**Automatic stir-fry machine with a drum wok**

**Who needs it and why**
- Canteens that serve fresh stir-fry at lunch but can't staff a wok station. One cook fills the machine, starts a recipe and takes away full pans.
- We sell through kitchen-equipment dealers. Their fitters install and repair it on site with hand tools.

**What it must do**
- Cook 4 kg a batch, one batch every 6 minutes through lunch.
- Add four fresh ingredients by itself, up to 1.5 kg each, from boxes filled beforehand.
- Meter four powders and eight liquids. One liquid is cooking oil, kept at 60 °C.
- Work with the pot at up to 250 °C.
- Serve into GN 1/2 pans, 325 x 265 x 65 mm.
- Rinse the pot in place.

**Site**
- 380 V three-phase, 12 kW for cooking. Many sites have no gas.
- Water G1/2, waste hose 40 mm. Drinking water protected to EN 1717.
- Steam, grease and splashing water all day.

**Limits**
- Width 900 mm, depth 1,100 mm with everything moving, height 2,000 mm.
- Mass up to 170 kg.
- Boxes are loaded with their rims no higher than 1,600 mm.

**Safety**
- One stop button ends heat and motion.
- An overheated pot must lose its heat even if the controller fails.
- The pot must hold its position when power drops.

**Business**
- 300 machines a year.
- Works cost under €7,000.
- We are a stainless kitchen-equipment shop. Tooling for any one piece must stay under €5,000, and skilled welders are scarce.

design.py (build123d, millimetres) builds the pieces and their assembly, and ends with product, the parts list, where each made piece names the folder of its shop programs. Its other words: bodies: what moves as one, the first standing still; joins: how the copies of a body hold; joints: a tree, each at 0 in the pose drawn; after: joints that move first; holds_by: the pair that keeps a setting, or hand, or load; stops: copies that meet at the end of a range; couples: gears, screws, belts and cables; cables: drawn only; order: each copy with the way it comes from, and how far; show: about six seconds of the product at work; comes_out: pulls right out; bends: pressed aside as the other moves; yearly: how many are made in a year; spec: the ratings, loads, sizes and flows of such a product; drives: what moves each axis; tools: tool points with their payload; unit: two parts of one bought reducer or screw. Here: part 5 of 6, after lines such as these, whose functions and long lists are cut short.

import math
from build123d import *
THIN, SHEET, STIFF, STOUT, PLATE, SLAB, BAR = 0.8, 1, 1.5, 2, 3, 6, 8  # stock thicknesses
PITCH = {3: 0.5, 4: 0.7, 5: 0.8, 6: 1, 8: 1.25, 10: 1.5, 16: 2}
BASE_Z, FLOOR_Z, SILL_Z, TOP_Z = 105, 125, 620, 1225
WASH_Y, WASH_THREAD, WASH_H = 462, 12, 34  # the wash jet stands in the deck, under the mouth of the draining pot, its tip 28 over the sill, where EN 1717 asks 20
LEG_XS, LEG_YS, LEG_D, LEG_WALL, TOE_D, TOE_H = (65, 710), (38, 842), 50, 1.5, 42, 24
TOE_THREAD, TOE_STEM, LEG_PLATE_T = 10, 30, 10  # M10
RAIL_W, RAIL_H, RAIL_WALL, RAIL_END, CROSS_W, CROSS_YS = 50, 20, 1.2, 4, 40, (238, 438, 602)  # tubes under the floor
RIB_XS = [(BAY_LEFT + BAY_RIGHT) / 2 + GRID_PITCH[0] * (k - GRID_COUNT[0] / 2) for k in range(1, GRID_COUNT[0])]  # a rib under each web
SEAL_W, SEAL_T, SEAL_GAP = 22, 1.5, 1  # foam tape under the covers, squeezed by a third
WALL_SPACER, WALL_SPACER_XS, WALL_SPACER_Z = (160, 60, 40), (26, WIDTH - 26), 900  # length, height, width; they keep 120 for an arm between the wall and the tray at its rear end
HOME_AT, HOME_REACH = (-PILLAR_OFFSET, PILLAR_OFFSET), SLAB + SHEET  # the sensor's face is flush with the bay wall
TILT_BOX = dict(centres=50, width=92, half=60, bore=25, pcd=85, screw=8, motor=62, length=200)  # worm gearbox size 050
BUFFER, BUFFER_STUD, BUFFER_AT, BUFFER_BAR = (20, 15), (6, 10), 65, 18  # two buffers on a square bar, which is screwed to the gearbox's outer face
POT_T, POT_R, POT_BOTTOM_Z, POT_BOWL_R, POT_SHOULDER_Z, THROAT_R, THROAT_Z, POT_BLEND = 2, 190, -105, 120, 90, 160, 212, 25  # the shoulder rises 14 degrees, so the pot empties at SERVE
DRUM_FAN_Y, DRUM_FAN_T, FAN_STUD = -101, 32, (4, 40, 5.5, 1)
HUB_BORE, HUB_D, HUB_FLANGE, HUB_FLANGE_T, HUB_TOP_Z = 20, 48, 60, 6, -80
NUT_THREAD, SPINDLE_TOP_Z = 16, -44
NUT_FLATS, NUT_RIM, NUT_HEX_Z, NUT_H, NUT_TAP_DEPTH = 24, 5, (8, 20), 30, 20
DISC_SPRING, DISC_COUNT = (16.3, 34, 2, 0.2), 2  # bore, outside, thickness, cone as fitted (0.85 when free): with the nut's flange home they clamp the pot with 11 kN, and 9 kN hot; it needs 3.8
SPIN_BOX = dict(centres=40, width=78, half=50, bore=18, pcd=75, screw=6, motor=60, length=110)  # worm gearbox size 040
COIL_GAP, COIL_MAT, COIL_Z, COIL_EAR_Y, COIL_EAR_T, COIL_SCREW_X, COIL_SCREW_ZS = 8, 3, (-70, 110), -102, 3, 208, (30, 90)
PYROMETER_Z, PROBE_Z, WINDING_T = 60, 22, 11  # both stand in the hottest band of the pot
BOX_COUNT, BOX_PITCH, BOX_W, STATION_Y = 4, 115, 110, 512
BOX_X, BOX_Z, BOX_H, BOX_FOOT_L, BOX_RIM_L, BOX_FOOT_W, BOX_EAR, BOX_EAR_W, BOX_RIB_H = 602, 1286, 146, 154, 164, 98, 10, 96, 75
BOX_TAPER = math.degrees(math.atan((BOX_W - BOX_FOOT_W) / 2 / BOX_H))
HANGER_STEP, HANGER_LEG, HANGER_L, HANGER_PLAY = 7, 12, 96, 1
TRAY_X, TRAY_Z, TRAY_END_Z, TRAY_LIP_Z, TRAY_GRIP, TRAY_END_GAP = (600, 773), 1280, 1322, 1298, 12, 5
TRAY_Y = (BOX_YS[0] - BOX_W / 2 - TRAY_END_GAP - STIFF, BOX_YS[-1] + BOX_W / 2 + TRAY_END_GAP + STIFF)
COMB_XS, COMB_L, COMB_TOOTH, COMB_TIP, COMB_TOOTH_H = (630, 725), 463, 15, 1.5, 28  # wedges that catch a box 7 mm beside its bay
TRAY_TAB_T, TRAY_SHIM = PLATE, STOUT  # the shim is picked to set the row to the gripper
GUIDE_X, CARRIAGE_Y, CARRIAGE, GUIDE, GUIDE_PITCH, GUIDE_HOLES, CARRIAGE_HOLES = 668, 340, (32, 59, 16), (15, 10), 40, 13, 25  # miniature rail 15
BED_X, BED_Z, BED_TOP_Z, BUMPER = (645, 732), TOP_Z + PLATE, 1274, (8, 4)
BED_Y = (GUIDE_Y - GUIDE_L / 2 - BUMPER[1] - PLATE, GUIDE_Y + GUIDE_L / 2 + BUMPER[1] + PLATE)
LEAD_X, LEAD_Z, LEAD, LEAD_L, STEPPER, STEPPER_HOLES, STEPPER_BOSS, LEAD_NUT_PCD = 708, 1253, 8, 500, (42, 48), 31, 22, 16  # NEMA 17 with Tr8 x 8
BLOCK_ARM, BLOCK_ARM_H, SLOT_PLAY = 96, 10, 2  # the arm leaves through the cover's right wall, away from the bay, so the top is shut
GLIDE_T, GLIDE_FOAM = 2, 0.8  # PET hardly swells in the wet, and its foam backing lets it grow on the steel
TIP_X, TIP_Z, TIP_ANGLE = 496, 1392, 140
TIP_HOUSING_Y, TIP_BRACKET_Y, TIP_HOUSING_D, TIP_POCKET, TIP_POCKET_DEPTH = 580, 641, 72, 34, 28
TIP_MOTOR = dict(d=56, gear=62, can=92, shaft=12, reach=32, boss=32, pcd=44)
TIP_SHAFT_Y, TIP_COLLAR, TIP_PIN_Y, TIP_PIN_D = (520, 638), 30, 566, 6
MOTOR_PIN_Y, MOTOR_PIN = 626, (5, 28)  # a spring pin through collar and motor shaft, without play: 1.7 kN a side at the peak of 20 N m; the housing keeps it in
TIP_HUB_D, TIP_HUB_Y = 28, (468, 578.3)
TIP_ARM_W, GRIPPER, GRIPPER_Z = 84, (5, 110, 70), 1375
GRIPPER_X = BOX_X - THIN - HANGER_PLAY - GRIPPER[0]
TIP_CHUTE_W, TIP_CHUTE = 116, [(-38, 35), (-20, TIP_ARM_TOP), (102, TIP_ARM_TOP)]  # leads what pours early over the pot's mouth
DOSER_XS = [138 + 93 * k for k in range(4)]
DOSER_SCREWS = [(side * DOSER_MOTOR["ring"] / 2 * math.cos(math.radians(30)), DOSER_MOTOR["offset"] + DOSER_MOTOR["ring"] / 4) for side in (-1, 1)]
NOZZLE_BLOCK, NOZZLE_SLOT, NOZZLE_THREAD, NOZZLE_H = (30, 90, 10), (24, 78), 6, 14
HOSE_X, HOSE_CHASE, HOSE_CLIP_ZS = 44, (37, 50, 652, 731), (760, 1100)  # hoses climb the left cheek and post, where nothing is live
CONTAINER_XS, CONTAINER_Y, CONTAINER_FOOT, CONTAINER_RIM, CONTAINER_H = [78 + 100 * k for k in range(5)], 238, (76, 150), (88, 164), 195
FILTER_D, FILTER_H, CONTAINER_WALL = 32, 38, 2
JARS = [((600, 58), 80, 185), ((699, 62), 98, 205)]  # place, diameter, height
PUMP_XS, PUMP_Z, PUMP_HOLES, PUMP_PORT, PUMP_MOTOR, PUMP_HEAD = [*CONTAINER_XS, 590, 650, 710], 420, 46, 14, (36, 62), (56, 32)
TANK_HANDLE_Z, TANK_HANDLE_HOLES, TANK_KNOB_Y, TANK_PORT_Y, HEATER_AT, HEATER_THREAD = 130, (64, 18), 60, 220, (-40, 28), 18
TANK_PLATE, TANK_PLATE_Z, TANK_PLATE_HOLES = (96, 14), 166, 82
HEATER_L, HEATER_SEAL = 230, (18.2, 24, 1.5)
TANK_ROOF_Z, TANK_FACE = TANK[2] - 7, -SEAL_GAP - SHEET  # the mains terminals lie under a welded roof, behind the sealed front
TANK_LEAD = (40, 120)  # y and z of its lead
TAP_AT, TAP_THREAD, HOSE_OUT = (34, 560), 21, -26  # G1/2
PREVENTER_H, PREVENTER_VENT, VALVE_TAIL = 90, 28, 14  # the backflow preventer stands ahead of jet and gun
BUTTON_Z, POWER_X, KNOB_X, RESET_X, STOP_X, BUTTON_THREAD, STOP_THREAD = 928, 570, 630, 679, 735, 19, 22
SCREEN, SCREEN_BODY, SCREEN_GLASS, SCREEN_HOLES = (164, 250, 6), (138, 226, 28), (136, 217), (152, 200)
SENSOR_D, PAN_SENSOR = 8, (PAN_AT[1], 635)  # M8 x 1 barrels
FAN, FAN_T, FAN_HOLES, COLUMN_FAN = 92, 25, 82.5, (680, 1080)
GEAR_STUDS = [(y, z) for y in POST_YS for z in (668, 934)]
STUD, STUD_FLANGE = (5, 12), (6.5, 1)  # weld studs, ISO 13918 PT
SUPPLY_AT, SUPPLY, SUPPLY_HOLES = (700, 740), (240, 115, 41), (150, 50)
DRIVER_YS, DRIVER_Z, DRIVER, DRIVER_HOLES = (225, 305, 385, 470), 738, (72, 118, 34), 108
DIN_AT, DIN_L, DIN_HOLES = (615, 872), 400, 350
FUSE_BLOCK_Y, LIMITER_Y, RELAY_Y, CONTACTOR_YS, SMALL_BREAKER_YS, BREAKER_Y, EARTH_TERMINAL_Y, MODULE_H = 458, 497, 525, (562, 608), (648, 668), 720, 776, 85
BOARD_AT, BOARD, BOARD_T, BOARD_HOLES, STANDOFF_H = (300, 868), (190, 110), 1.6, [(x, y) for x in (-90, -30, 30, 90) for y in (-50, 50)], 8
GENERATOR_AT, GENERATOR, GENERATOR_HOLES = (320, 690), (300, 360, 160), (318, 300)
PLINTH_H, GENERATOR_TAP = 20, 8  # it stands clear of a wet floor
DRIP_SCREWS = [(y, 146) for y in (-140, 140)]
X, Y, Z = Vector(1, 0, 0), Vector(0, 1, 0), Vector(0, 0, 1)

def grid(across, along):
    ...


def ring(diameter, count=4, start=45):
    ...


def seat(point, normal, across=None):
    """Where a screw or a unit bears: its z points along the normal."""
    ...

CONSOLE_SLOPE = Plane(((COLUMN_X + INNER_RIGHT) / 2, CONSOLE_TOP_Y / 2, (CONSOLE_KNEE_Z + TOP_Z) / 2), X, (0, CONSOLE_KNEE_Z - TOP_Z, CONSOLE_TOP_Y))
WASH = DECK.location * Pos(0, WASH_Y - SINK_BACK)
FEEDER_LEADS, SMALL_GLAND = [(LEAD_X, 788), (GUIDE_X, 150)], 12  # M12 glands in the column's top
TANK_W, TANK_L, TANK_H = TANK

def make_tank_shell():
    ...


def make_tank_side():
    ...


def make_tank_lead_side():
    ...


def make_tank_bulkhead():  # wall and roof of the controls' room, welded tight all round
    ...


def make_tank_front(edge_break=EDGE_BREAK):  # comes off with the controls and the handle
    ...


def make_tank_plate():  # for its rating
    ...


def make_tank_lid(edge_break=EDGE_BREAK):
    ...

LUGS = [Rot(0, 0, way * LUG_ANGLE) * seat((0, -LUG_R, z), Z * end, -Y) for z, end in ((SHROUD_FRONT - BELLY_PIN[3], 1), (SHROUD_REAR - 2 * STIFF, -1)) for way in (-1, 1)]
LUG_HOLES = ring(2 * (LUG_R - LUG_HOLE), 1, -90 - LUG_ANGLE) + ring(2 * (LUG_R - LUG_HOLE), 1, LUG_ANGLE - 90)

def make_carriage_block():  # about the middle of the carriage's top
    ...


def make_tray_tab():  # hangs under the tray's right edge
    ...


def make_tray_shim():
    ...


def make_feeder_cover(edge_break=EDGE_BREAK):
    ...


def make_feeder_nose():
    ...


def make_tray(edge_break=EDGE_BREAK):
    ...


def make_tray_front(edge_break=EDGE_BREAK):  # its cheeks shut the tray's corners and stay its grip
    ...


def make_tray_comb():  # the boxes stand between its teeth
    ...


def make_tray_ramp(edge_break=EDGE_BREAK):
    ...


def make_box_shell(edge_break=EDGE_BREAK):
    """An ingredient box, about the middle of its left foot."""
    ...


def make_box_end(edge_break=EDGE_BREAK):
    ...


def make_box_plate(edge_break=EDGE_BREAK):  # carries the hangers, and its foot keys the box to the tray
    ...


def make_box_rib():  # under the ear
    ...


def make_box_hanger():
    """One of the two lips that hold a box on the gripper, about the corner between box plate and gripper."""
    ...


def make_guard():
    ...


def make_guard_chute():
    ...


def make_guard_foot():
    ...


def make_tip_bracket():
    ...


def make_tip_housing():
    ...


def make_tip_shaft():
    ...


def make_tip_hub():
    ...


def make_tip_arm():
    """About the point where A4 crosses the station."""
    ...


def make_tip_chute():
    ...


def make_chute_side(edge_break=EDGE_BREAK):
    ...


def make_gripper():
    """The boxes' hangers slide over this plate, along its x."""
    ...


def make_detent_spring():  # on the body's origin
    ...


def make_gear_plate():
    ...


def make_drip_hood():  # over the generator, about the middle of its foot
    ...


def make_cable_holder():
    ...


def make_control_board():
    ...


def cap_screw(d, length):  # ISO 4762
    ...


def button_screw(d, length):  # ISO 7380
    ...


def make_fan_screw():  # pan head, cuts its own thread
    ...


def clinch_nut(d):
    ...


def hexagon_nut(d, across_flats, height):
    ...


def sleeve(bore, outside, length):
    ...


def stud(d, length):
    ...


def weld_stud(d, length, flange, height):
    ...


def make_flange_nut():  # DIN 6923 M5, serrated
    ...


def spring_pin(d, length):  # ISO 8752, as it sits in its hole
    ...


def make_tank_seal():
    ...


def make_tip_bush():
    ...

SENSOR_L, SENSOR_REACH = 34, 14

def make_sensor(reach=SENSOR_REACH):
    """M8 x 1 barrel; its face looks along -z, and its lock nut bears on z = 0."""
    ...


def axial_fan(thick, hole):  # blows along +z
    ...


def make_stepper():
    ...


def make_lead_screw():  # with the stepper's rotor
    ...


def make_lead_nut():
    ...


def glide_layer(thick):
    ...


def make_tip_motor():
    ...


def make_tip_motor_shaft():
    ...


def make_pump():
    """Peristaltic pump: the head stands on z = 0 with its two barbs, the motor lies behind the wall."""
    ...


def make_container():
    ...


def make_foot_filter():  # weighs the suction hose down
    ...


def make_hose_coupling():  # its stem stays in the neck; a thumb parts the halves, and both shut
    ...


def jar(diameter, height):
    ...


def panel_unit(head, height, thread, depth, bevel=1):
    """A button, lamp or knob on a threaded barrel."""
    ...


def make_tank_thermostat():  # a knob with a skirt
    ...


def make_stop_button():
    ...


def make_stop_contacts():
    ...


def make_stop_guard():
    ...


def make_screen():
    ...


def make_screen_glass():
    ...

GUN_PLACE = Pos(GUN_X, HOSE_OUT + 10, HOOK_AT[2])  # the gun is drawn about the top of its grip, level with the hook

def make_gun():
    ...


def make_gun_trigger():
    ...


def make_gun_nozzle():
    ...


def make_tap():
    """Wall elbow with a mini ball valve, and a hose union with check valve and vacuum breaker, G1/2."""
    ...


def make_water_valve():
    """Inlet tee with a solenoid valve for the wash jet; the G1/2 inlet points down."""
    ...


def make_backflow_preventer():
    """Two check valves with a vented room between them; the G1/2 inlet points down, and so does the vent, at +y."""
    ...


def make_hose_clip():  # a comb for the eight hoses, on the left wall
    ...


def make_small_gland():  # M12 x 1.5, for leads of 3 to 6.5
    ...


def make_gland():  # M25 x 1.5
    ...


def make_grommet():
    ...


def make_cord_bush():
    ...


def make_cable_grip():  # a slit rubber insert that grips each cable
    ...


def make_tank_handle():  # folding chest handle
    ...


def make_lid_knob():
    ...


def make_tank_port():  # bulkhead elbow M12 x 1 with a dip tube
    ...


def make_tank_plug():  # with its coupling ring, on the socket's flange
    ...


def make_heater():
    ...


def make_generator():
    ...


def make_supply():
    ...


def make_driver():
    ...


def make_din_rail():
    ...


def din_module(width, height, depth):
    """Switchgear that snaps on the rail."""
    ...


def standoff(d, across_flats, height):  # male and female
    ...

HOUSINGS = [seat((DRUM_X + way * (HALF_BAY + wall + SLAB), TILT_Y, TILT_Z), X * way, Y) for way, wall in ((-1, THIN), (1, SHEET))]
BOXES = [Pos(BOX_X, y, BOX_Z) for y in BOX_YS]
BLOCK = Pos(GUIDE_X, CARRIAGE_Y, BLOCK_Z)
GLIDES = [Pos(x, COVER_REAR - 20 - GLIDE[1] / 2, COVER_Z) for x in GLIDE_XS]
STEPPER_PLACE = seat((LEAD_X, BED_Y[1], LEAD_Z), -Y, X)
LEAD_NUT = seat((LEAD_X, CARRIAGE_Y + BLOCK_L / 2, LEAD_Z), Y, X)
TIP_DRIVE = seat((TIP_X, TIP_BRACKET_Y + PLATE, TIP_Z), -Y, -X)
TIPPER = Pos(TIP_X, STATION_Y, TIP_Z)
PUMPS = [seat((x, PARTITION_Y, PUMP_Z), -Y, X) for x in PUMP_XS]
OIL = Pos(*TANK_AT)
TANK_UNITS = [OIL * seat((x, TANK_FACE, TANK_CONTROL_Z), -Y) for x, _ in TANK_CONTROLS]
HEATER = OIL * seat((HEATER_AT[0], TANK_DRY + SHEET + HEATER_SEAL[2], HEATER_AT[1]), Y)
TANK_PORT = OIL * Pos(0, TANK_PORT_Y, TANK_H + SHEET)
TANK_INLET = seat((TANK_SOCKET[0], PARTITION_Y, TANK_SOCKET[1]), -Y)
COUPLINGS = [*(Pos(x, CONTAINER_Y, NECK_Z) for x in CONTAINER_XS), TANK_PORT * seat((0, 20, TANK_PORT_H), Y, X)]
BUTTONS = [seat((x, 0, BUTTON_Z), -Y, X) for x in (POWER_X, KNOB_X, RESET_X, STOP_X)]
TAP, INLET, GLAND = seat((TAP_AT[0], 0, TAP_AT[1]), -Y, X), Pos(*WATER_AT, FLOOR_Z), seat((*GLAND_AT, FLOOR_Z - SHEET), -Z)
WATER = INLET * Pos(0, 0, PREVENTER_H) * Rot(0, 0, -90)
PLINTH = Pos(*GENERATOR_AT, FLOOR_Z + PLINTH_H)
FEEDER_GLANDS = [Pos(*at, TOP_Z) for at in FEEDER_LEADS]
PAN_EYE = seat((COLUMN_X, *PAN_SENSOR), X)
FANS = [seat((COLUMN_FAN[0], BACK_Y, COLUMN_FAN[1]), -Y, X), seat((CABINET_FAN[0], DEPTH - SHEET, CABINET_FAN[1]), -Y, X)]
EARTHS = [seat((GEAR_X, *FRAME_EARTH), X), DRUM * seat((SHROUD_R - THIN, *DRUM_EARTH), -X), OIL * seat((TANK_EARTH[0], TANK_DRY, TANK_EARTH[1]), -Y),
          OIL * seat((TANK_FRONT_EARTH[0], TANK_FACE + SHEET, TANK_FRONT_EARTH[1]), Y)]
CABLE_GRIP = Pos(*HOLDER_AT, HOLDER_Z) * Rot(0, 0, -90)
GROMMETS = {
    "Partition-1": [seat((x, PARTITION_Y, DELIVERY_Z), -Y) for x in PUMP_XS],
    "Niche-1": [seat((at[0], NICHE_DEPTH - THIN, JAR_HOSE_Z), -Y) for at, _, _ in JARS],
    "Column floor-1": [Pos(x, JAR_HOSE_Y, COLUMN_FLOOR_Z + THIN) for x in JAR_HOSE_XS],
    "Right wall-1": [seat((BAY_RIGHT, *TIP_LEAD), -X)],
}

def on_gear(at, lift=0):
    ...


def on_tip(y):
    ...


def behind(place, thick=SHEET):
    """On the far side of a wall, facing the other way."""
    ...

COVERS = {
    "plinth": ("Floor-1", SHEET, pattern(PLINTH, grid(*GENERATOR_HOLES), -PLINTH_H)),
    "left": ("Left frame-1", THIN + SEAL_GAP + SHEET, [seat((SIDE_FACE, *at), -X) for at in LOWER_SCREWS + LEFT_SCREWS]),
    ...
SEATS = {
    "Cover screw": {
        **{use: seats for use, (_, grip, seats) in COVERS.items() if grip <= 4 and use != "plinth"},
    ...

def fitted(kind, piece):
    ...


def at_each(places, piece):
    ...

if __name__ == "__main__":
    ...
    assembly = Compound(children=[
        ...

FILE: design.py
        *at_each([seat((GUIDE_X + 11.5, y + way * PLATE, BED_Z + 10), Y * way) for y, way in zip(BED_Y, (1, -1))], stud(*BUMPER)),  # Bumper
        BLOCK * make_carriage_block(),  # Carriage block
        STEPPER_PLACE * make_stepper(),  # Stepper
        STEPPER_PLACE * make_lead_screw(),  # Lead screw
        LEAD_NUT * make_lead_nut(),  # Lead nut
        make_feeder_cover(),  # Feeder cover
        make_feeder_nose(),  # Feeder nose
        *at_each(GLIDES, glide_layer(GLIDE_FOAM)),  # Glide backing
        *at_each([place * Pos(0, 0, GLIDE_FOAM) for place in GLIDES], glide_layer(GLIDE_T)),  # Glide strip
        make_tray(),  # Tray
        BLOCK * Pos(BLOCK_ARM, 0) * make_tray_shim(),  # Tray shim
        BLOCK * Pos(BLOCK_ARM + TRAY_SHIM, 0) * make_tray_tab(),  # Tray tab
        make_tray_front(),  # Tray front
        make_tray_ramp(),  # Tray ramp
        *at_each([Pos(x, sum(TRAY_Y) / 2, TRAY_Z + STIFF) for x in COMB_XS], make_tray_comb()),  # Tray comb
        *at_each(BOXES, make_box_shell()),  # Box shell
        *at_each([box * Pos(0, way * (BOX_FOOT_W - THIN) / 2) * Rot(-way * BOX_TAPER, 0, 0) for box in BOXES for way in (-1, 1)], make_box_end()),  # Box end
        *at_each([box * Pos(0, way * (BOX_EAR_W - THIN) / 2) for box in BOXES for way in (-1, 1)], make_box_rib()),  # Box rib
        *at_each(BOXES, make_box_plate()),  # Box plate
        *at_each([box * Pos(-THIN, 0, GRIPPER_Z - BOX_Z) * Rot(turn, 0, 0) * Pos(0, 0, GRIPPER[2] / 2 + HANGER_PLAY) for box in BOXES for turn in (0, 180)], make_box_hanger()),  # Box hanger
        make_guard(),  # Guard
        make_guard_chute(),  # Guard chute
        make_guard_foot(),  # Guard foot

        make_tip_bracket(),  # Tip bracket
        TIP_DRIVE * make_tip_motor(),  # Tip motor
        TIP_DRIVE * make_tip_motor_shaft(),  # Tip motor shaft
        on_tip(TIP_HOUSING_Y) * make_tip_housing(),  # Tip housing
        *at_each([behind(on_tip(TIP_HOUSING_Y), 0), on_tip(TIP_BRACKET_Y - TIP_POCKET_DEPTH)], make_tip_bush()),  # Tip bush
        on_tip(TIP_SHAFT_Y[0]) * make_tip_shaft(),  # Tip shaft
        seat((TIP_X - MOTOR_PIN[1] / 2, MOTOR_PIN_Y, TIP_Z), X) * spring_pin(*MOTOR_PIN),  # Motor pin
        on_tip(TIP_HUB_Y[0]) * make_tip_hub(),  # Tip hub
        seat((TIP_X - TIP_HUB_D / 2, TIP_PIN_Y, TIP_Z), X) * spring_pin(TIP_PIN_D, TIP_HUB_D),  # Tip pin
        TIPPER * make_tip_arm(),  # Tip arm
        TIPPER * make_tip_chute(),  # Tip chute
        *at_each([TIPPER * Pos(0, way * (TIP_CHUTE_W + THIN) / 2) for way in (-1, 1)], make_chute_side()),  # Chute side
        seat((GRIPPER_X, STATION_Y, GRIPPER_Z), X, Y) * make_gripper(),  # Gripper
        make_detent_spring(),  # Detent spring

        *at_each(PUMPS, make_pump()),  # Pump
        *at_each([Pos(x, CONTAINER_Y, FLOOR_Z) for x in CONTAINER_XS], make_container()),  # Container
        *at_each([Pos(x, CONTAINER_Y, FLOOR_Z + CONTAINER_WALL) for x in CONTAINER_XS], make_foot_filter()),  # Foot filter
        *at_each(COUPLINGS, make_hose_coupling()),  # Hose coupling
        Pos(*JARS[0][0], SILL_Z) * jar(*JARS[0][1:]),  # Small jar
        Pos(*JARS[1][0], SILL_Z) * jar(*JARS[1][1:]),  # Large jar
        OIL * make_tank_shell(),  # Tank shell
        OIL * Pos(SHEET - THIN - TANK_W / 2, 0) * make_tank_side(),  # Tank side
        OIL * Pos(TANK_W / 2 - SHEET, 0) * make_tank_lead_side(),  # Tank lead side
        OIL * make_tank_bulkhead(),  # Tank bulkhead
        OIL * make_tank_lid(),  # Tank lid
        OIL * Pos(0, TANK_KNOB_Y, TANK_H + SHEET) * make_lid_knob(),  # Lid knob
        TANK_PORT * make_tank_port(),  # Tank port
        OIL * make_tank_front(),  # Tank front
        OIL * make_tank_seal(),  # Tank seal
        OIL * seat((0, TANK_FACE, TANK_PLATE_Z), -Y, X) * make_tank_plate(),  # Tank plate
        TANK_INLET * panel_unit(23, 3, BUTTON_THREAD, 20),  # Tank socket
        TANK_INLET * make_tank_plug(),  # Tank plug
        OIL * seat((TANK_W / 2 - SHEET + THIN, *TANK_LEAD), X, Y) * make_cord_bush(),  # Cord bush
        HEATER * make_heater(),  # Oil heater
        behind(HEATER, 0) * sleeve(*HEATER_SEAL),  # Heater seal
        behind(HEATER, HEATER_SEAL[2] + SHEET) * hexagon_nut(HEATER_THREAD, 24, 6),  # Heater nut
        OIL * seat((0, TANK_FACE, TANK_HANDLE_Z), -Y, X) * make_tank_handle(),  # Tank handle
        TANK_UNITS[0] * make_tank_thermostat(),  # Tank thermostat
        TANK_UNITS[1] * panel_unit(22, 8, BUTTON_THREAD, 30, 3),  # Green lamp
        TANK_UNITS[2] * panel_unit(22, 8, BUTTON_THREAD, 30, 3),  # Red lamp
        TANK_UNITS[3] * panel_unit(15, 8, 12, 30),  # Tank fuse
        TAP * make_tap(),  # Tap
        WATER * make_water_valve(),  # Water valve
        INLET * make_backflow_preventer(),  # Backflow preventer
        *at_each([Pos(HOSE_X, 0, z) for z in HOSE_CLIP_ZS], make_hose_clip()),  # Hose clip
        GUN_PLACE * make_gun(),  # Rinse gun
        GUN_PLACE * make_gun_trigger(),  # Rinse gun trigger
        GUN_PLACE * make_gun_nozzle(),  # Rinse gun nozzle

        CONSOLE_SLOPE.location * make_screen(),  # Screen
        CONSOLE_SLOPE.location * make_screen_glass(),  # Screen glass
        BUTTONS[0] * panel_unit(23, 3, BUTTON_THREAD, 30),  # Power button
        BUTTONS[1] * panel_unit(42, 20, BUTTON_THREAD, 30, 3),  # Heat knob
        BUTTONS[2] * panel_unit(23, 3, BUTTON_THREAD, 30),  # Reset button
        BUTTONS[3] * make_stop_guard(),  # Stop guard
        BUTTONS[3] * Pos(0, 0, 2) * make_stop_button(),  # Stop button
        BUTTONS[3] * Pos(0, 0, 2) * make_stop_contacts(),  # Stop contacts
        behind(BUTTONS[3]) * hexagon_nut(STOP_THREAD, 26, 6),  # Stop nut
        *at_each([*(behind(place) for place in BUTTONS[:3] + TANK_UNITS[:3]), behind(TANK_INLET, THIN)], hexagon_nut(BUTTON_THREAD, 22, 3)),  # Panel nut
        *at_each([behind(TANK_UNITS[3]), behind(TANK_PORT), behind(WASH, THIN)], hexagon_nut(12, 15, 3)),  # Small panel nut
        *at_each([behind(TAP), behind(INLET)], hexagon_nut(TAP_THREAD, 25, 5)),  # Back nut
        GLAND * make_gland(),  # Gland
        behind(GLAND) * hexagon_nut(25, 32, 6),  # Gland nut
        *at_each(FEEDER_GLANDS, make_small_gland()),  # Small gland
        *at_each([behind(place) for place in FEEDER_GLANDS], hexagon_nut(SMALL_GLAND, 17, 5)),  # Small gland nut
        *at_each(EARTHS, weld_stud(*STUD, *STUD_FLANGE)),  # Earth stud
        *at_each([place * Pos(0, 0, STUD_FLANGE[1]) for place in EARTHS], make_flange_nut()),  # Earth nut
        *at_each([on_gear(at, -STOUT) for at in GEAR_STUDS], weld_stud(*STUD, *STUD_FLANGE)),  # Plate stud
        *at_each([on_gear(at) for at in GEAR_STUDS], make_flange_nut()),  # Plate nut
        HOUSINGS[1] * Pos(*HOME_AT) * make_sensor(HOME_REACH),  # Home sensor
        seat((GUIDE_X, BED_Y[0], LEAD_Z), -Y) * make_sensor(),  # Index sensor
        PAN_EYE * make_sensor(),  # Pan sensor
        behind(PAN_EYE) * hexagon_nut(SENSOR_D, 13, 4),  # Sensor nut
        *at_each(FANS, axial_fan(FAN_T, 3.7)),  # Fan
        PLINTH * make_generator(),  # Generator
        PLINTH * make_drip_hood(),  # Drip hood
        make_gear_plate(),  # Gear plate
        on_gear(SUPPLY_AT) * make_supply(),  # Supply
        *at_each([on_gear((y, DRIVER_Z)) for y in DRIVER_YS[:3]], make_driver()),  # Motor driver
        on_gear((DRIVER_YS[3], DRIVER_Z)) * make_driver(),  # Stepper driver
        on_gear(DIN_AT) * make_din_rail(),  # DIN rail
        on_gear((BREAKER_Y, DIN_AT[1])) * din_module(72, MODULE_H, 85),  # Breaker
        *at_each([on_gear((y, DIN_AT[1])) for y in SMALL_BREAKER_YS], din_module(18, MODULE_H, 85)),  # Small breaker
        *at_each([on_gear((y, DIN_AT[1])) for y in CONTACTOR_YS], din_module(45, MODULE_H, 90)),  # Contactor
        on_gear((RELAY_Y, DIN_AT[1])) * din_module(22.5, MODULE_H, 100),  # Safety relay
        on_gear((LIMITER_Y, DIN_AT[1])) * din_module(22.5, MODULE_H, 70),  # Pot limiter
        on_gear((FUSE_BLOCK_Y, DIN_AT[1])) * din_module(45, MODULE_H, 48),  # Fuse block
        on_gear((EARTH_TERMINAL_Y, DIN_AT[1])) * din_module(36, MODULE_H, 50),  # Earth terminal
        make_cable_holder(),  # Cable holder
        CABLE_GRIP * make_cable_grip(),  # Cable grip
        *at_each([place for seats in GROMMETS.values() for place in seats], make_grommet()),  # Grommet
        on_gear(BOARD_AT, STANDOFF_H) * make_control_board(),  # Control board

        *fitted("Cover screw", button_screw(4, 6)),  # Cover screw
        *fitted("Cover nut", clinch_nut(4)),  # Cover nut
        *fitted("Unit screw", button_screw(4, 8)),  # Unit screw
        *fitted("Lock nut", hexagon_nut(4, 7, 5)),  # Lock nut
        *fitted("Fan screw", make_fan_screw()),  # Fan screw
        *fitted("Trunnion screw", button_screw(6, 16)),  # Trunnion screw
        *fitted("Housing screw", cap_screw(5, 12)),  # Housing screw
        *fitted("Gearbox screw", cap_screw(6, 12)),  # Gearbox screw
        *fitted("Drive screw", cap_screw(8, 16)),  # Drive screw
        *fitted("Buffer screw", cap_screw(8, 30)),  # Buffer screw
        *fitted("Spindle screw", cap_screw(6, 25)),  # Spindle screw
        *fitted("Spindle nut", clinch_nut(6)),  # Spindle nut
        *fitted("Rail screw", cap_screw(3, 10)),  # Rail screw
        *fitted("Block screw", cap_screw(3, 12)),  # Block screw
        *fitted("Motor screw", cap_screw(3, 6)),  # Motor screw
        *fitted("Standoff", standoff(3, 5.5, STANDOFF_H)),  # Standoff
        *fitted("Plinth post", standoff(4, 7, PLINTH_H)),  # Plinth post
        *fitted("Tray screw", button_screw(4, 12)),  # Tray screw
        *fitted("Tip screw", cap_screw(5, 65)),  # Tip screw
    ])


# ================================================================ the product
STEEL, HARD_STEEL, BRUSHED, ALUMINIUM = "stainless steel 304", "stainless steel 420", "stainless steel", "aluminium 6061-T6"


def made(name, material=STEEL, finish=BRUSHED, **more):
    return {name: {"folder": name.lower().replace(" ", "_"), "material": material, "finish": finish, **more}}


def bought(name, sold_as, material=None, finish=None, grams=None, threads=None):
    entry = {"bought": sold_as, "material": material, "finish": finish, "grams": grams, "threads": threads}
    return {name: {word: value for word, value in entry.items() if value}}


def tapped(d, holes, top, bottom, pitch=None, male=False):
    return [{"male": male, "d": d, "pitch": pitch or PITCH[d], "from": [*at, top], "to": [*at, bottom]} for at in holes]


def barrel_thread(d, pitch, length, start=0):
    return tapped(d, [(0, 0)], start, -length, pitch, True)


def nut_thread(d, pitch, height):
    return tapped(d, [(0, 0)], 0, height, pitch)


def copies(name, *numbers):
    return [f"{name}-{k}" for k in numbers or (1,)]


def each(name, count):
    return copies(name, *range(1, count + 1))


def one(*names):
    return [f"{name}-1" for name in names]


def fixings(kind, *uses):
    """The copies of a fastener that serve these uses, each with its seat."""
    listed = [(use, place) for use, seats in SEATS[kind].items() for place in seats]
    return {f"{kind}-{k}": place for k, (use, place) in enumerate(listed, 1) if use in uses}


def toward(place, way=Z):
    return [round(v, 5) for v in (Location((0, 0, 0), place.orientation) * Pos(way)).position]


def put(names, way=None, travel=None, **more):
    step = {"put": [names] if isinstance(names, str) else list(names), **more}
    return {**step, "from": list(way), "travel": travel} if way is not None else step


def fit(kind, *uses, travel=20):
    """Steps that put fasteners in along their own axes."""
    ways = {}
    for name, place in fixings(kind, *uses).items():
        ways.setdefault(tuple(toward(place)), []).append(name)
    return [put(names, way, travel) for way, names in ways.items()]


def group(name, steps, way=None, travel=None, **more):
    return [{"group": name, "steps": steps}, put("@" + name, way, travel, **more)]


def with_nuts(use, way=None, travel=None, more=()):
    """A sheet that gets its self-clinching nuts on the bench."""
    return group(use + " sheet", [put(COVERS[use][0]), *fit("Cover nut", use, travel=6), *more], way, travel)


def joined(how, first, *others):
    return [[first, other, how] for other in others]


TILT_UNIT = "worm gear motor size 050, 500:1, self-locking, brushless 24 V 200 W with brake and encoder"
SPIN_UNIT = "worm gear motor size 040, 50:1, brushless 24 V 200 W with Hall sensors"
INDEX_UNIT = "lead screw stepper motor NEMA 17 x 48, 2 A, Tr8 x 8, 500 long"
TIP_UNIT = "planetary gear motor 56 mm, 24 V, 30 rpm, 10 N m, cross-drilled 12 mm shaft, with holding brake and absolute encoder"
DOSER_UNIT = "spur gear motor with 37 mm gearbox and offset D shaft, 24 V 10 W, 60 rpm, 0.7 N m"
GUIDE_UNIT = "stainless profile rail and carriage miniature 15, long, 519 long, 6.37 kN"
STOP_UNIT = "mushroom emergency stop for a 22 mm hole, IP65, two NC contacts 24 V"
SCREEN_UNIT = "touch panel computer 10.1 inch, 24 V 12 W, IP65 front, Wi-Fi, RS-485"
GUN_UNIT = "rinse spray gun G1/2 with hanging clip"
CONTAINER_UNIT = "food container 2.3 l with lid, hose neck and foot filter"
TANK_CONNECTOR = "circular connector, 2 poles and earth, 250 V 10 A, IP67, for a 19 mm hole"
GLIDE_UNIT = "PET glide strip 16 x 2 on self-adhesive acrylic foam 0.8 thick, 640 long"
SEAL_TAPE = "self-adhesive closed-cell foam tape 1.5 thick"
BEARING_GE40 = "stainless spherical plain bearing GE40, PTFE-lined, 40 x 62 x 28, outer ring 22 wide, ISO 12240-1"
BEARING_6005 = "stainless high-temperature ball bearing S6005-2Z C4, 25 x 47 x 12, to 250 C"
PROXIMITY = "inductive proximity sensor M8, flush, 4 mm on all metals, 24 V"
SENSOR_THREAD = barrel_thread(SENSOR_D, 1, SENSOR_REACH)
BUTTON_BARREL = barrel_thread(BUTTON_THREAD, 1, 14)

PIECES = {
    **{name: entry for piece in (
        "Floor", "Floor rail", "Cross rail", "Leg", "Leg plate", "Post", "Bearing plate", "Drive bearing plate", "Pillar", "Partition", "Left wall", "Right wall", "Sink", "Drain pipe",
        "Column floor", "Niche", "Left frame", "Right frame", "Front", "Back", "Cheek cap", "Console", "Gun hook", "Lower panel", "Left panel", "Right panel", "Rear panel", "Grid", "Grid rib",
        "Cabinet left", "Cabinet right", "Cabinet post", "Cabinet floor", "Roof", "Cabinet back", "Doser shelf", "Doser wall", "Nozzle block", "Door", "Door stay", "Door stop", "Door handle", "Door pin",
        "Idle trunnion", "Drive trunnion", "Cradle arm", "Cradle beam", "Shroud", "Belly", "Shroud front", "Shroud rear", "Shroud collar", "Drive cap", "Coil bracket", "Home flag",
        "Belly lug", "Tray tab", "Tray shim", "Stirrer collar", "Stirrer", "Feeder bed", "Feeder cover", "Feeder nose", "Tray", "Tray front", "Tray ramp", "Tray comb", "Box shell", "Box end", "Box hanger",
        "Guard", "Guard chute", "Guard foot", "Tip bracket", "Tip shaft", "Tip hub", "Tip arm", "Gripper", "Tank shell", "Tank side", "Tank lead side", "Tank bulkhead", "Tank front", "Tank lid", "Cable holder",
        "Panel rib", "Wall spacer", "Pan stop", "Canister guide", "Dock", "Dog", "Dog pin", "Fan hood", "Cable shield", "Box plate", "Box rib", "Tip chute", "Chute side", "Tank plate",
    ) for name, entry in made(piece).items()},
    **made("Pot", "stainless steel 430", "#3d4144 paint"), **made("Mouth ring", "stainless steel 430", "#596064 paint"),  # the paint is a ceramic coat for food, rated well above the limiter's 290 C
    **made("Pot hub", "stainless steel 430"), **made("Pot doubler", "stainless steel 430", "#596064 paint"), **made("Strike", "stainless steel 430"),
    **made("Detent spring", "stainless spring steel 301", flexible=True),
    **made("Spindle", threads=tapped(NUT_THREAD, [(0, 0)], SPINDLE_TOP_Z, HUB_TOP_Z + 3, male=True)), **made("Pot nut", threads=nut_thread(NUT_THREAD, PITCH[NUT_THREAD], NUT_TAP_DEPTH - 3)),
    **made("Coil cowl", "aluminium 5052-H32", "aluminium"), **made("Drip hood", "aluminium 5052-H32", "aluminium"),
    **made("Tilt torque plate", ALUMINIUM, "aluminium"), **made("Spin torque plate", ALUMINIUM, "aluminium"),
    **made("Tilt housing", ALUMINIUM, "aluminium"), **made("Spindle housing", ALUMINIUM, "aluminium"), **made("Seal cap", ALUMINIUM, "aluminium"), **made("Tip housing", ALUMINIUM, "aluminium"),
    **made("Carriage block", ALUMINIUM, "aluminium"), **made("Gear plate", "aluminium 5052-H32", "aluminium"),
    **made("Pane", "acrylic", "clear"), **made("Canister", "copolyester", "clear"), **made("Canister lid", "copolyester", "clear"),
    **made("Barrel", "acetal (POM)", "white plastic"), **made("Auger", "acetal (POM)", "white plastic"), **made("Control board", "FR4", "green plastic"),
    **made("Stop arm", ALUMINIUM, "aluminium"), **made("Buffer bar", ALUMINIUM, "aluminium"),

    **bought("Tilt gearbox", TILT_UNIT, "die-cast aluminium", "#3c6ea5 paint", 2400,
             [hole for face, way in ((0, 1), (TILT_BOX["width"], -1)) for hole in tapped(TILT_BOX["screw"], ring(TILT_BOX["pcd"]), face, face + way * 14)]),
    **bought("Tilt buffer", "polyurethane stop buffer 20 x 15, 90 Shore A, on a steel plate with stud M6 x 10", "rubber PU", "black rubber", 12, barrel_thread(BUFFER_STUD[0], PITCH[6], BUFFER_STUD[1])),
    **bought("Stop pin", "slotted spring pin ISO 8752 8 x 40", "stainless spring steel 301", BRUSHED, 10),
    **bought("Tilt worm wheel", TILT_UNIT, "bronze on a steel hub", "steel", 1100), **bought("Tilt motor", TILT_UNIT, "steel and aluminium", "black paint", 2200),
    **bought("Spin gearbox", SPIN_UNIT, "die-cast aluminium", "#3c6ea5 paint", 1600, tapped(SPIN_BOX["screw"], ring(SPIN_BOX["pcd"]), 0, 14)),
    **bought("Spin worm wheel", SPIN_UNIT, "bronze on a steel hub", "steel", 700), **bought("Spin motor", SPIN_UNIT, "steel and aluminium", "black paint", 1200),
    **bought("Stepper", INDEX_UNIT, "laminated steel", "black paint", 364, tapped(3, grid(STEPPER_HOLES, STEPPER_HOLES), 0, -4.5)),
    **bought("Lead screw", INDEX_UNIT, STEEL, "steel", 162), **bought("Lead nut", INDEX_UNIT, "brass", "brass", 14),
    **bought("Guide rail", GUIDE_UNIT, HARD_STEEL, "steel", 550), **bought("Guide carriage", GUIDE_UNIT, HARD_STEEL, "steel", 92, tapped(3, grid(CARRIAGE_HOLES, CARRIAGE_HOLES), CARRIAGE[2], CARRIAGE[2] - 4.5)),
    **bought("Tip motor", TIP_UNIT, "steel and zinc", "dark grey paint", 1700, tapped(5, ring(TIP_MOTOR["pcd"]), 0, -10)), **bought("Tip motor shaft", TIP_UNIT, "steel C45", "steel", 35),
    **bought("Doser motor", DOSER_UNIT, "steel", "zinc steel", 163, tapped(3, DOSER_SCREWS, 0, -5)), **bought("Doser motor shaft", DOSER_UNIT, "steel", "steel", 7),
    **bought("Tilt bearing outer ring", BEARING_GE40, HARD_STEEL, "steel", 165), **bought("Tilt bearing inner ring", BEARING_GE40, HARD_STEEL, "steel", 155),
    **bought("Spindle bearing outer ring", BEARING_6005, HARD_STEEL, "steel", 52), **bought("Spindle bearing inner ring", BEARING_6005, HARD_STEEL, "steel", 28),
    **bought("Tilt seal", "radial shaft seal 50 x 72 x 8, FKM", "rubber FKM", "black rubber", 22), **bought("Spindle seal", "radial shaft seal 25 x 40 x 7, FKM", "rubber FKM", "black rubber", 8),
    **bought("Hub O-ring", "O-ring 36 x 2, FFKM for food, to 300 C", "rubber FFKM", "black rubber", 0.7),
    **bought("Housing O-ring", "ORING 89x3", "rubber FKM", "black rubber"), **bought("Dock O-ring", "ORING 24x2", "rubber EPDM", "black rubber"),
    **bought("Tilt circlip", "shaft circlip DIN 471 40 x 1.75, groove 37.5 x 1.85", "stainless spring steel 301", BRUSHED, 6),
    **bought("Race circlip", "bore circlip DIN 472 62 x 2, groove 65 x 2.15", "stainless spring steel 301", BRUSHED, 12),
    **{name: entry for piece, width, grams in (("Lower", SEAL_W, 12), ("Left", SEAL_W, 12), ("Right", SEAL_W, 13), ("Tank", SEAL_W, 3))
       for name, entry in bought(f"{piece} seal", f"{SEAL_TAPE}, {width} wide", "foam rubber NBR", "black rubber", grams).items()},
    **bought("Pane tape", "double-sided acrylic foam tape 1 thick, 10 wide, clear, to 90 C", "foam", "clear", 12),
    **bought("Tilt key", "parallel key DIN 6885 A 8 x 7 x 63", STEEL, "steel", 27), **bought("Spin key", "parallel key DIN 6885 A 6 x 6 x 50", STEEL, "steel", 14),
    **bought("Hub key", "parallel key DIN 6885 A 6 x 6 x 22", STEEL, "steel", 6),
    **bought("Disc spring", "disc spring DIN 2093 34 x 16.3 x 2, free height 2.85, stainless 17-7 PH, to 300 C", "stainless spring steel 301", BRUSHED, 11),
    **bought("Tip bush", "flanged polymer bush 20 x 23 x 16.5", "acetal (POM)", "dark grey plastic", 3), **bought("Tip pin", "slotted spring pin ISO 8752 6 x 28", "stainless spring steel 301", BRUSHED, 4),
    **bought("Stirrer pin", "slotted spring pin ISO 8752 4 x 16", "stainless spring steel 301", BRUSHED, 1), **bought("Motor pin", "slotted spring pin ISO 8752 5 x 28", "stainless spring steel 301", BRUSHED, 3),
    **bought("Bumper", "self-adhesive rubber bumper 8 x 4", "rubber", "black rubber", 0.3), **bought("Glide strip", GLIDE_UNIT, "PET", "white plastic", 28), **bought("Glide backing", GLIDE_UNIT, "foam", "white plastic", 6),
    **bought("Coil", "induction saddle coil 380 V 12 kW, class H litz wire, ferrites, ceramic-fibre mat, thermostat and thermal fuse", "copper", "copper", 3240,
             [{"male": False, "d": SENSOR_D, "pitch": 1, "from": [0, -POT_R - POT_T - COIL_GAP, z], "to": [0, -POT_R - POT_T - COIL_GAP - WINDING_T, z]} for z in (PYROMETER_Z, PROBE_Z)]),
    **bought("Generator", "induction generator 3 x 380 V 12 kW, 18 to 40 kHz, with fans and RS-485", "aluminium", "aluminium", 7500,
             [{"male": False, "d": 4, "pitch": PITCH[4], "from": [way * GENERATOR[0] / 2, *at], "to": [way * (GENERATOR[0] / 2 - GENERATOR_TAP), *at]} for way in (-1, 1) for at in DRIP_SCREWS]),
    **bought("Supply", "enclosed power supply 24 V 1000 W, 42 A, with built-in fan, 240 x 115 x 41", "aluminium", "aluminium", 1300, tapped(4, grid(*SUPPLY_HOLES), 0, 5)),
    **bought("Motor driver", "motor driver 24 V 15 A, 30 A peak, brushless or brushed, encoder and brake terminals, RS-485", "aluminium", "black paint", 280),
    **bought("Stepper driver", "stepper driver 24 V 4 A, RS-485", "aluminium", "black paint", 230), **bought("DIN rail", "top-hat rail EN 60715 35 x 7.5, 400 long", "steel", "zinc steel", 133),
    **bought("Breaker", "residual-current circuit breaker 4-pole C32, 30 mA", "PA6", "light grey plastic", 450), **bought("Contactor", "contactor 4-pole 32 A, coil 24 V", "PA6", "grey plastic", 420),
    **bought("Small breaker", "circuit breaker 1-pole and neutral C10", "PA6", "light grey plastic", 120), **bought("Safety relay", "two-channel safety relay 24 V with monitored manual reset", "PA6", "yellow plastic", 170),
    **bought("Earth terminal", "protective earth block for a top-hat rail, six clamps of 6 mm2", "PA6", "#9fc33a plastic", 70),
    **bought("Pot limiter", "safety temperature limiter EN 14597, 24 V, for a type K thermocouple: opens at 290 C, on a broken lead and without supply; reset by hand", "PA6", "light grey plastic", 150),
    **bought("Fuse block", "fused distribution block for a top-hat rail, 24 V 50 A, with 0 V bar and four blade fuses: 15, 20, 10 and 4 A", "PA6", "grey plastic", 110),
    **bought("Grommet", "cable grommet for a 10 mm hole in 1 mm sheet, bore 6.4", "rubber EPDM", "black rubber", 0.6),
    **bought("Cable grip", "slit strain-relief insert for eight cables, 32 mm hole", "rubber EPDM", "black rubber", 9),
    **bought("Cable bush", "slit strain-relief bush for eight cables, oval hole 36 x 22", "rubber EPDM", "black rubber", 8),
    **bought("Fan", "axial fan 92 x 92 x 25, 24 V 3 W", "PBT-GF30", "black plastic", 95), **bought("Drum fan", "axial fan 92 x 92 x 32, IP68, 24 V 16 W, 180 m3/h, 200 Pa", "PBT-GF30", "black plastic", 190),
    **bought("Coil fan", "axial fan 92 x 92 x 25, IP68, to 85 C, 24 V 6 W, 125 m3/h", "PBT-GF30", "black plastic", 110),
    **bought("Belly pin", "plain weld pin 4 x 10, ISO 13918 UT, A2", STEEL, BRUSHED, 1),
    **bought("Fan stud", "weld stud M4 x 40, ISO 13918 PT, A2", STEEL, BRUSHED, 3.3, tapped(FAN_STUD[0], [(0, 0)], FAN_STUD[3], FAN_STUD[1], male=True)),
    **bought("Home sensor", PROXIMITY, STEEL, "nickel", 15, barrel_thread(SENSOR_D, 1, HOME_REACH)), **bought("Index sensor", PROXIMITY, STEEL, "nickel", 15, SENSOR_THREAD),
    **bought("Pan sensor", "photoelectric sensor M8, 24 V", STEEL, "nickel", 15, SENSOR_THREAD),
    **bought("Pot probe", "spring-loaded sliding-shoe thermocouple type K for turning rolls, M8, 3 mm travel, to 400 C", STEEL, BRUSHED, 18, SENSOR_THREAD),
    **bought("Pyrometer", "infrared thermometer head M8, to 400 C, live-zero output 2 to 10 V", STEEL, BRUSHED, 15, SENSOR_THREAD), **bought("Sensor nut", "ISO4035 M8x1", STEEL, BRUSHED),
    **bought("Screen", SCREEN_UNIT, "aluminium", "#5b6064 paint", 750, tapped(4, grid(*SCREEN_HOLES), 0, SCREEN[2] - 0.4)), **bought("Screen glass", SCREEN_UNIT, "glass", "#101c33 paint", 75),
    **bought("Power button", "lit latching panel push button 19 mm, two poles, 24 V", STEEL, "#3fdc55 plastic", 25, BUTTON_BARREL), **bought("Reset button", "panel push button 19 mm, 24 V", STEEL, "red plastic", 25, BUTTON_BARREL),
    **bought("Heat knob", "panel rotary encoder 5 V with 42 mm knob", "aluminium", "aluminium", 60, BUTTON_BARREL),
    **bought("Stop button", STOP_UNIT, "PA6", "red plastic", 23, barrel_thread(STOP_THREAD, 1.5, 13)), **bought("Stop contacts", STOP_UNIT, "PA6", "grey plastic", 28),
    **bought("Stop nut", "fixing ring M22 x 1.5", "PA6", "grey plastic", 4, nut_thread(STOP_THREAD, 1.5, 6)), **bought("Stop guard", "guard collar for a 22 mm stop button", "PA6", "#f2e23a plastic", 18),
    **bought("Panel nut", "panel nut M19 x 1", "brass", "nickel", 4, nut_thread(BUTTON_THREAD, 1, 3)), **bought("Small panel nut", "panel nut M12 x 1", STEEL, BRUSHED, 2, nut_thread(12, 1, 3)),
    **bought("Back nut", "back nut G1/2", "brass", "brass", 9, nut_thread(TAP_THREAD, 1.814, 5)),
    **bought("Gland", "cable gland M25 x 1.5 with strain relief, IP68", "PA6", "light grey plastic", 19, barrel_thread(25, 1.5, 11)), **bought("Gland nut", "lock nut M25 x 1.5", "PA6", "light grey plastic", 3, nut_thread(25, 1.5, 6)),
    **bought("Small gland", "cable gland M12 x 1.5 with sealing washer, IP68, for 3 to 6.5 mm", "PA6", "light grey plastic", 4, barrel_thread(SMALL_GLAND, 1.5, 8)),
    **bought("Small gland nut", "lock nut M12 x 1.5", "PA6", "light grey plastic", 1, nut_thread(SMALL_GLAND, 1.5, 5)),
    **{name: entry for use in ("Earth", "Plate") for name, entry in {
        **bought(f"{use} stud", "weld stud M5 x 12, ISO 13918 PT, A2", STEEL, BRUSHED, 2, tapped(STUD[0], [(0, 0)], STUD_FLANGE[1], STUD[1], male=True)),
        **bought(f"{use} nut", "serrated flange nut DIN 6923 M5, A2", STEEL, BRUSHED, 1.8, nut_thread(STUD[0], PITCH[5], 5))}.items()},
    **bought("Hook nut", "ISO4035 M8", STEEL, BRUSHED), **bought("Hook washer", "large washer ISO 7093 M8, 24 x 2", STEEL, BRUSHED, 6), **bought("Auger clip", "DIN6799 6", "stainless spring steel 301", BRUSHED),
    **bought("Pump", "peristaltic pump 24 V 7 W, 500 ml/min, silicone tube, brass inserts", "PP", "white plastic", 210, tapped(4, ring(PUMP_HOLES, 2, 0), 0, 8.5)),
    **bought("Container", CONTAINER_UNIT, "copolyester", "clear", 190), **bought("Foot filter", CONTAINER_UNIT, "PP", "white plastic", 15),
    **bought("Small jar", "food jar 0.7 l with lid and hose neck", "copolyester", "clear", 110),
    **bought("Large jar", "food jar 1.2 l with lid and hose neck", "copolyester", "clear", 160), **bought("Pan", "catering pan GN 1/2-65", STEEL, "polished stainless steel", 620),
    **bought("Strainer", "sink strainer basket for a 40 mm waste", STEEL, BRUSHED, 40),
    **bought("Hose coupling", "self-sealing quick coupling for 6 mm hose, with thumb latch", "acetal (POM)", "white plastic", 6),
    **bought("Nozzle", "barbed dosing nozzle M6 for 6 mm hose, with duckbill anti-drip valve", STEEL, BRUSHED, 4, barrel_thread(NOZZLE_THREAD, PITCH[NOZZLE_THREAD], NOZZLE_BLOCK[2])),
    **bought("Wash nozzle", "full-cone spray nozzle 60 deg, bulkhead M12 x 1 with bonded seal and push-in fitting for 6 mm hose", STEEL, BRUSHED, 42, barrel_thread(WASH_THREAD, 1, 12)),
    **bought("Tap", "wall elbow G1/2 with mini ball valve and hose union with check valve and vacuum breaker, EN 1717 type HD", "brass", "chrome", 280, barrel_thread(TAP_THREAD, 1.814, 16)),
    **bought("Water valve", "water inlet tee G1/2 with solenoid valve 24 V 5 W", "brass", "brass", 300, barrel_thread(TAP_THREAD, 1.814, VALVE_TAIL)),
    **bought("Backflow preventer", "backflow preventer G1/2, two check valves with a vent between them, EN 1717 type CA, upright", "brass", "brass", 380,
             barrel_thread(TAP_THREAD, 1.814, 34) + tapped(TAP_THREAD, [(0, 0)], PREVENTER_H, PREVENTER_H - VALVE_TAIL - 2, 1.814)),
    **bought("Hose clip", "self-adhesive clip strip for eight 6 mm hoses", "PA6", "white plastic", 8),
    **bought("Rinse gun", GUN_UNIT, "PP", "#2236d6 plastic", 180), **bought("Rinse gun trigger", GUN_UNIT, "PP", "dark grey plastic", 20), **bought("Rinse gun nozzle", GUN_UNIT, STEEL, "chrome", 20),
    **bought("Oil heater", "screw-in immersion heater M18 x 1.5, 230 V 300 W, with thermal fuse and sensor pocket", STEEL, BRUSHED, 190, barrel_thread(HEATER_THREAD, 1.5, 14)),
    **bought("Heater seal", "flat sealing ring DIN 7603 18 x 24 x 1.5, aluminium", "aluminium", "aluminium", 0.8), **bought("Heater nut", "lock nut M18 x 1.5", "brass", "nickel", 12, nut_thread(HEATER_THREAD, 1.5, 6)),
    **bought("Cord bush", "strain relief bushing, hole 12 x 10.8, round cord 6", "PA6", "black plastic", 1.6),
    **bought("Tank socket", TANK_CONNECTOR, "PA6", "black plastic", 12, BUTTON_BARREL), **bought("Tank plug", TANK_CONNECTOR, "PA6", "black plastic", 18),
    **bought("Tank thermostat", "capillary thermostat 30 to 90 C, 230 V, with knob", "PA6", "dark grey plastic", 70, BUTTON_BARREL),
    **bought("Green lamp", "pilot lamp 19 mm, 230 V, green", "PC", "#5fe8c8 plastic", 15, BUTTON_BARREL), **bought("Red lamp", "pilot lamp 19 mm, 230 V, red", "PC", "red plastic", 15, BUTTON_BARREL),
    **bought("Tank fuse", "panel fuse holder with fuse 2 A, 250 V", "bakelite", "black plastic", 8, barrel_thread(12, 1, 14)),
    **bought("Tank port", "bulkhead elbow M12 x 1 with dip tube", STEEL, "dark grey plastic", 55, barrel_thread(12, 1, 12)),
    **bought("Tank handle", "folding chest handle 100 mm", STEEL, "chrome", 70), **bought("Lid knob", "knob 22 mm with M4 insert", "bakelite", "dark grey plastic", 8, nut_thread(4, 0.7, 9)),
    **bought("Toe", "levelling foot 42 x 24 with stem M10 x 30, 250 kg", STEEL, "chrome", 110, tapped(TOE_THREAD, [(0, 0)], TOE_H, TOE_H + TOE_STEM, male=True)), **bought("Pull", "recessed snap-in pull 122 x 56", "ABS", "#8a8d8f plastic", 28),
    **bought("Catch", "magnetic catch with door switch, 52 x 15, 30 N, 24 V", "ABS", "white plastic", 14), **bought("Pivot spacer", "nylon spacer 5.2 x 10 x 3", "PA6", "white plastic", 0.3),

    **bought("Standoff", "hexagon standoff M3 x 8, male and female", "brass", "nickel", 1.6, barrel_thread(3, 0.5, 6) + tapped(3, [(0, 0)], STANDOFF_H, STANDOFF_H - 6)),
    **bought("Plinth post", "hexagon standoff M4 x 20, male and female", STEEL, BRUSHED, 6, barrel_thread(4, 0.7, 6) + tapped(4, [(0, 0)], PLINTH_H, PLINTH_H - 6)),
    **{name: entry for piece, sold_as in {
        "Cover screw": "ISO7380 M4x6", "Unit screw": "ISO7380 M4x8", "Trunnion screw": "ISO7380 M6x16", "Pivot screw": "ISO7380 M5x12", "Fan screw": "TAPPING 4.8x9.5",
        "Housing screw": "ISO4762 M5x12", "Gearbox screw": "ISO4762 M6x12", "Drive screw": "ISO4762 M8x16", "Buffer screw": "ISO4762 M8x30", "Spindle screw": "ISO4762 M6x25", "Rail screw": "ISO4762 M3x10", "Block screw": "ISO4762 M3x12", "Motor screw": "ISO4762 M3x6",
        "Tip screw": "ISO4762 M5x65", "Tray screw": "ISO7380 M4x12", "Dog screw": "ISO4026 M4x8", "Lock nut": "ISO10511 M4",
    }.items() for name, entry in bought(piece, sold_as, STEEL, BRUSHED).items()},
    # hardened, or they wouldn't clinch in 304
    **bought("Cover nut", "CLINCH M4", HARD_STEEL, BRUSHED), **bought("Pivot nut", "CLINCH M5", HARD_STEEL, BRUSHED), **bought("Spindle nut", "CLINCH M6", HARD_STEEL, BRUSHED),
}


def box_copies(k):
    return [f"Box shell-{k}", f"Box plate-{k}", *(name for piece in ("Box end", "Box rib", "Box hanger") for name in copies(piece, 2 * k - 1, 2 * k))]


DRUM_USES = ("belly", "cap", "coil 1", "coil 2")
GROMMET_COPIES = {f"Grommet-{k}": held for k, held in enumerate(((host, place) for host, seats in GROMMETS.items() for place in seats), 1)}
DOSER_NUMBERS = range(1, len(DOSER_XS) + 1)
PANELS = [("Lower panel-1", "Lower seal-1", "Left frame-1"), ("Left panel-1", "Left seal-1", "Left frame-1"), ("Lower panel-2", "Lower seal-2", "Right frame-1"), ("Right panel-1", "Right seal-1", "Right frame-1")]
BODIES = {
    "frame": ["Floor-1"],
    "cradle": [*each("Cradle arm", 2), *each("Coil bracket", 2), *each("Tilt bearing inner ring", 2), *each("Spindle bearing outer ring", 2), *copies("Pillar", 3, 4), "Earth stud-2", "Earth nut-2", *each("Fan stud", 4),
               *one("Cradle beam", "Shroud", "Belly", "Shroud front", "Shroud rear", "Shroud collar", "Drive cap", "Home flag", "Coil", "Pyrometer", "Drum fan", "Spindle housing", "Seal cap", "Spindle seal",
                    "Spin torque plate", "Spin gearbox", "Spin motor", "Idle trunnion", "Drive trunnion", "Tilt key", "Tilt worm wheel", "Tilt circlip", "Stop arm", "Stop pin", "Cable bush", "Cable shield", "Fan hood", "Coil cowl", "Pot probe"),
               *each("Belly lug", len(LUGS)), *each("Belly pin", len(LUG_HOLES)), *each("Coil fan", 2), *fixings("Fan screw", "coil"),
               *fixings("Cover screw", *DRUM_USES), *fixings("Unit screw", *DRUM_USES), *fixings("Cover nut", *DRUM_USES), *fixings("Lock nut", "drum fan"), *fixings("Trunnion screw", "both"), *fixings("Gearbox screw", "spin box"),
               *fixings("Drive screw", "spin pillars"), *fixings("Spindle screw", "spindle"), *fixings("Spindle nut", "spindle")],
    "pot": [*each("Spindle bearing inner ring", 2), *one("Spindle", "Spin key", "Hub key", "Spin worm wheel", "Pot hub", "Stirrer pin", "Pot", "Mouth ring", "Stirrer collar", "Stirrer", "Pot nut",
                                                        "Pot doubler"), *each("Hub O-ring", 2), *each("Disc spring", DISC_COUNT)],
    "tray": [*one("Guide carriage", "Carriage block", "Lead nut", "Tray", "Tray front", "Tray ramp", "Tray tab", "Tray shim"), *each("Tray comb", 2), *fixings("Block screw", "block"), *fixings("Rail screw", "nut"), *fixings("Tray screw", "tray"),
             *(name for k in range(1, BOX_COUNT) for name in box_copies(k))],  # these three lie loose in the combs, and each in its turn is tipped like the fourth
    "lead screw": ["Lead screw-1"],
    "tipper": [*one("Tip motor shaft", "Tip shaft", "Motor pin", "Tip hub", "Tip pin", "Tip arm", "Tip chute", "Gripper", "Detent spring"), *each("Chute side", 2),
               *fixings("Unit screw", "detent"), *fixings("Lock nut", "detent")],
    "box": box_copies(BOX_COUNT),
    "door": [*one("Door", "Door stay", "Pane tape", "Pane", "Door handle", "Strike"), *fixings("Unit screw", "handle")],
    **{f"auger {k}": [f"Auger-{k}", f"Auger clip-{k}", f"Doser motor shaft-{k}", f"Dog-{k}", f"Dog screw-{k}", *copies("Dog pin", 2 * k - 1, 2 * k)] for k in DOSER_NUMBERS},
}

JOINS = [
    # The body's sheets are spot-welded on their flanges; the sink, the tank, corners, tubes and plates are TIG-welded, and ground flush where it shows
    *joined("weld", "Floor-1", *each("Floor rail", 2), *each("Cross rail", len(CROSS_YS)), *each("Post", 4), *one("Partition", "Drain pipe", "Left frame", "Right frame", "Front", "Back")),
    *joined("weld", "Floor rail-1", *copies("Leg", 1, 2), *each("Cross rail", len(CROSS_YS))), *joined("weld", "Floor rail-2", *copies("Leg", 3, 4), *each("Cross rail", len(CROSS_YS))),
    *([f"Leg plate-{k}", f"Leg-{k}", "weld"] for k in range(1, 5)), *joined("weld", "Bearing plate-1", *each("Post", 2)), *joined("weld", "Drive bearing plate-1", *copies("Post", 3, 4), *each("Pillar", 2)),
    *joined("weld", "Left wall-1", *each("Post", 2), *one("Bearing plate", "Sink", "Front", "Back", "Cheek cap", "Cabinet floor")),
    *joined("weld", "Right wall-1", *copies("Post", 3, 4), *one("Drive bearing plate", "Sink", "Column floor", "Niche", "Front", "Back", "Console", "Cabinet post", "Cabinet floor", "Tip bracket", "Cable holder")),
    *joined("weld", "Left frame-1", *one("Front", "Back", "Cheek cap", "Cabinet left")), *joined("weld", "Right frame-1", *one("Front", "Back", "Console", "Partition", "Column floor")),
    *joined("weld", "Back-1", *each("Wall spacer", len(WALL_SPACER_XS))),
    *joined("weld", "Sink-1", *one("Drain pipe", "Partition", "Back", "Front")), *joined("weld", "Partition-1", "Column floor-1", "Right wall-1"),
    *joined("weld", "Belly-1", *each("Belly lug", len(LUGS))), *joined("weld", "Shroud front-1", *each("Belly pin", len(LUG_HOLES))),
    *joined("weld", "Grid-1", "Pan stop-1", *each("Grid rib", len(RIB_XS))), *joined("weld", "Console-1", "Feeder bed-1", "Cabinet post-1"),
    *joined("weld", "Cabinet floor-1", *one("Cabinet left", "Cabinet right", "Tip bracket", "Nozzle block", "Doser wall")),
    *joined("weld", "Doser wall-1", *each("Dock", len(DOSER_XS))), *joined("weld", "Doser shelf-1", *each("Canister guide", 2 * len(DOSER_XS))),
    *joined("weld", "Roof-1", *one("Cabinet left", "Cabinet right", "Back", "Door stop")), ["Door pin-1", "Door stop-1", "weld"], *joined("weld", "Door-1", "Strike-1", "Door stay-1"),
    *joined("weld", "Cradle beam-1", *each("Cradle arm", 2), *copies("Pillar", 3, 4)), *joined("weld", "Shroud rear-1", *each("Cradle arm", 2)),
    *joined("weld", "Shroud-1", *one("Shroud rear", "Shroud front", "Home flag"), *each("Coil bracket", 2)), *joined("weld", "Shroud front-1", "Shroud collar-1"),
    ["Cable shield-1", "Cradle arm-2", "weld"], ["Drive cap-1", "Fan hood-1", "weld"], *([name, "Drive cap-1", "weld"] for name in each("Fan stud", 4)),
    *joined("weld", "Pot-1", *one("Pot hub", "Pot doubler", "Mouth ring")), ["Pot doubler-1", "Pot hub-1", "weld"], *joined("weld", "Stirrer-1", "Stirrer collar-1"),
    *joined("weld", "Feeder cover-1", "Feeder nose-1"), *joined("weld", "Tray-1", "Tray front-1", "Tray ramp-1", "Tray tab-1", *each("Tray comb", 2)), *joined("weld", "Guard-1", "Guard chute-1", "Guard foot-1"),
    *joined("weld", "Tip arm-1", *one("Tip hub", "Gripper", "Tip chute")), *joined("weld", "Tip chute-1", *each("Chute side", 2)),
    *joined("weld", "Tank shell-1", *one("Tank side", "Tank lead side", "Tank bulkhead")), *joined("weld", "Tank bulkhead-1", *one("Tank side", "Tank lead side")),
    *([f"Earth stud-{k}", host, "weld"] for k, host in enumerate(("Post-4", "Shroud-1", "Tank bulkhead-1", "Tank front-1"), 1)), *([f"Plate stud-{k}", f"Post-{(k + 5) // 2}", "weld"] for k in range(1, 5)),
    *(join for k in range(1, BOX_COUNT + 1) for join in joined("weld", *box_copies(k)[:-2]) + joined("weld", f"Box plate-{k}", *box_copies(k)[-2:])),
    *([name, host, "press"] for use, (host, _, _) in COVERS.items() for name in fixings("Cover nut", use)),
    *joined("press", "Cradle beam-1", *each("Spindle nut", 4)), ["Pivot nut-1", "Cabinet floor-1", "press"],
    *([f"Barrel-{k}", f"Canister-{k}", "press"] for k in DOSER_NUMBERS), *(join for k in DOSER_NUMBERS for join in joined("press", f"Dog-{k}", *copies("Dog pin", 2 * k - 1, 2 * k))),
    *([f"Hose coupling-{k}", host, "press"] for k, host in enumerate([*each("Container", len(CONTAINER_XS)), "Tank port-1"], 1)),
    *(join for k in (1, 2) for join in joined("press", f"Tilt housing-{k}", f"Tilt bearing outer ring-{k}", f"Tilt seal-{k}")),
    *joined("press", "Stop pin-1", "Stop arm-1", "Drive trunnion-1"),
    *joined("press", "Drive trunnion-1", "Tilt key-1", "Cable bush-1"), ["Tilt circlip-1", "Drive trunnion-1", "snap"], *([f"Race circlip-{k}", f"Tilt housing-{k}", "snap"] for k in (1, 2)),
    *joined("press", "Spindle-1", *each("Spindle bearing inner ring", 2), "Spin key-1", "Hub key-1"), *joined("press", "Spindle housing-1", *each("Spindle bearing outer ring", 2)), ["Spindle seal-1", "Seal cap-1", "press"], ["Stirrer pin-1", "Pot hub-1", "press"],
    *joined("press", "Tip housing-1", *each("Tip bush", 2)), *joined("press", "Tip pin-1", "Tip hub-1", "Tip shaft-1"), *joined("press", "Motor pin-1", "Tip motor shaft-1", "Tip shaft-1"),
    *joined("glue", "Pane tape-1", "Door-1", "Pane-1"), ["Screen glass-1", "Screen-1", "glue"], *joined("glue", "Feeder bed-1", *each("Bumper", 2)), *(join for k in (1, 2) for join in joined("glue", f"Glide backing-{k}", "Feeder cover-1", f"Glide strip-{k}")),
    *(join for k, (panel, seal, frame) in enumerate(PANELS, 1) for join in ([f"Pull-{k}", panel, "snap"], [seal, frame, "glue"], *joined("glue", panel, *copies("Panel rib", 2 * k - 1, 2 * k)))),
    ["Tank seal-1", "Tank shell-1", "glue"], *joined("glue", "Left wall-1", *each("Hose clip", len(HOSE_CLIP_ZS))),
    *joined("snap", "DIN rail-1", "Breaker-1", *each("Small breaker", 2), *each("Contactor", 2), *one("Safety relay", "Pot limiter", "Fuse block", "Earth terminal")), ["Rinse gun-1", "Gun hook-1", "snap"],
    *([f"Auger clip-{k}", f"Auger-{k}", "snap"] for k in DOSER_NUMBERS), ["Cord bush-1", "Tank lead side-1", "snap"], ["Cable grip-1", "Cable holder-1", "snap"], *([name, host, "snap"] for name, (host, _) in GROMMET_COPIES.items()),
    *([name, "Floor-1", "rests"] for name in [*each("Container", len(CONTAINER_XS)), "Tank shell-1"]), *([name, "Niche-1", "rests"] for name in one("Small jar", "Large jar")),
    ["Grid-1", "Sink-1", "rests"], ["Strainer-1", "Sink-1", "rests"], ["Pan-1", "Grid-1", "rests"], *(["Tank lid-1", name, "rests"] for name in one("Tank shell", "Tank side", "Tank lead side")),
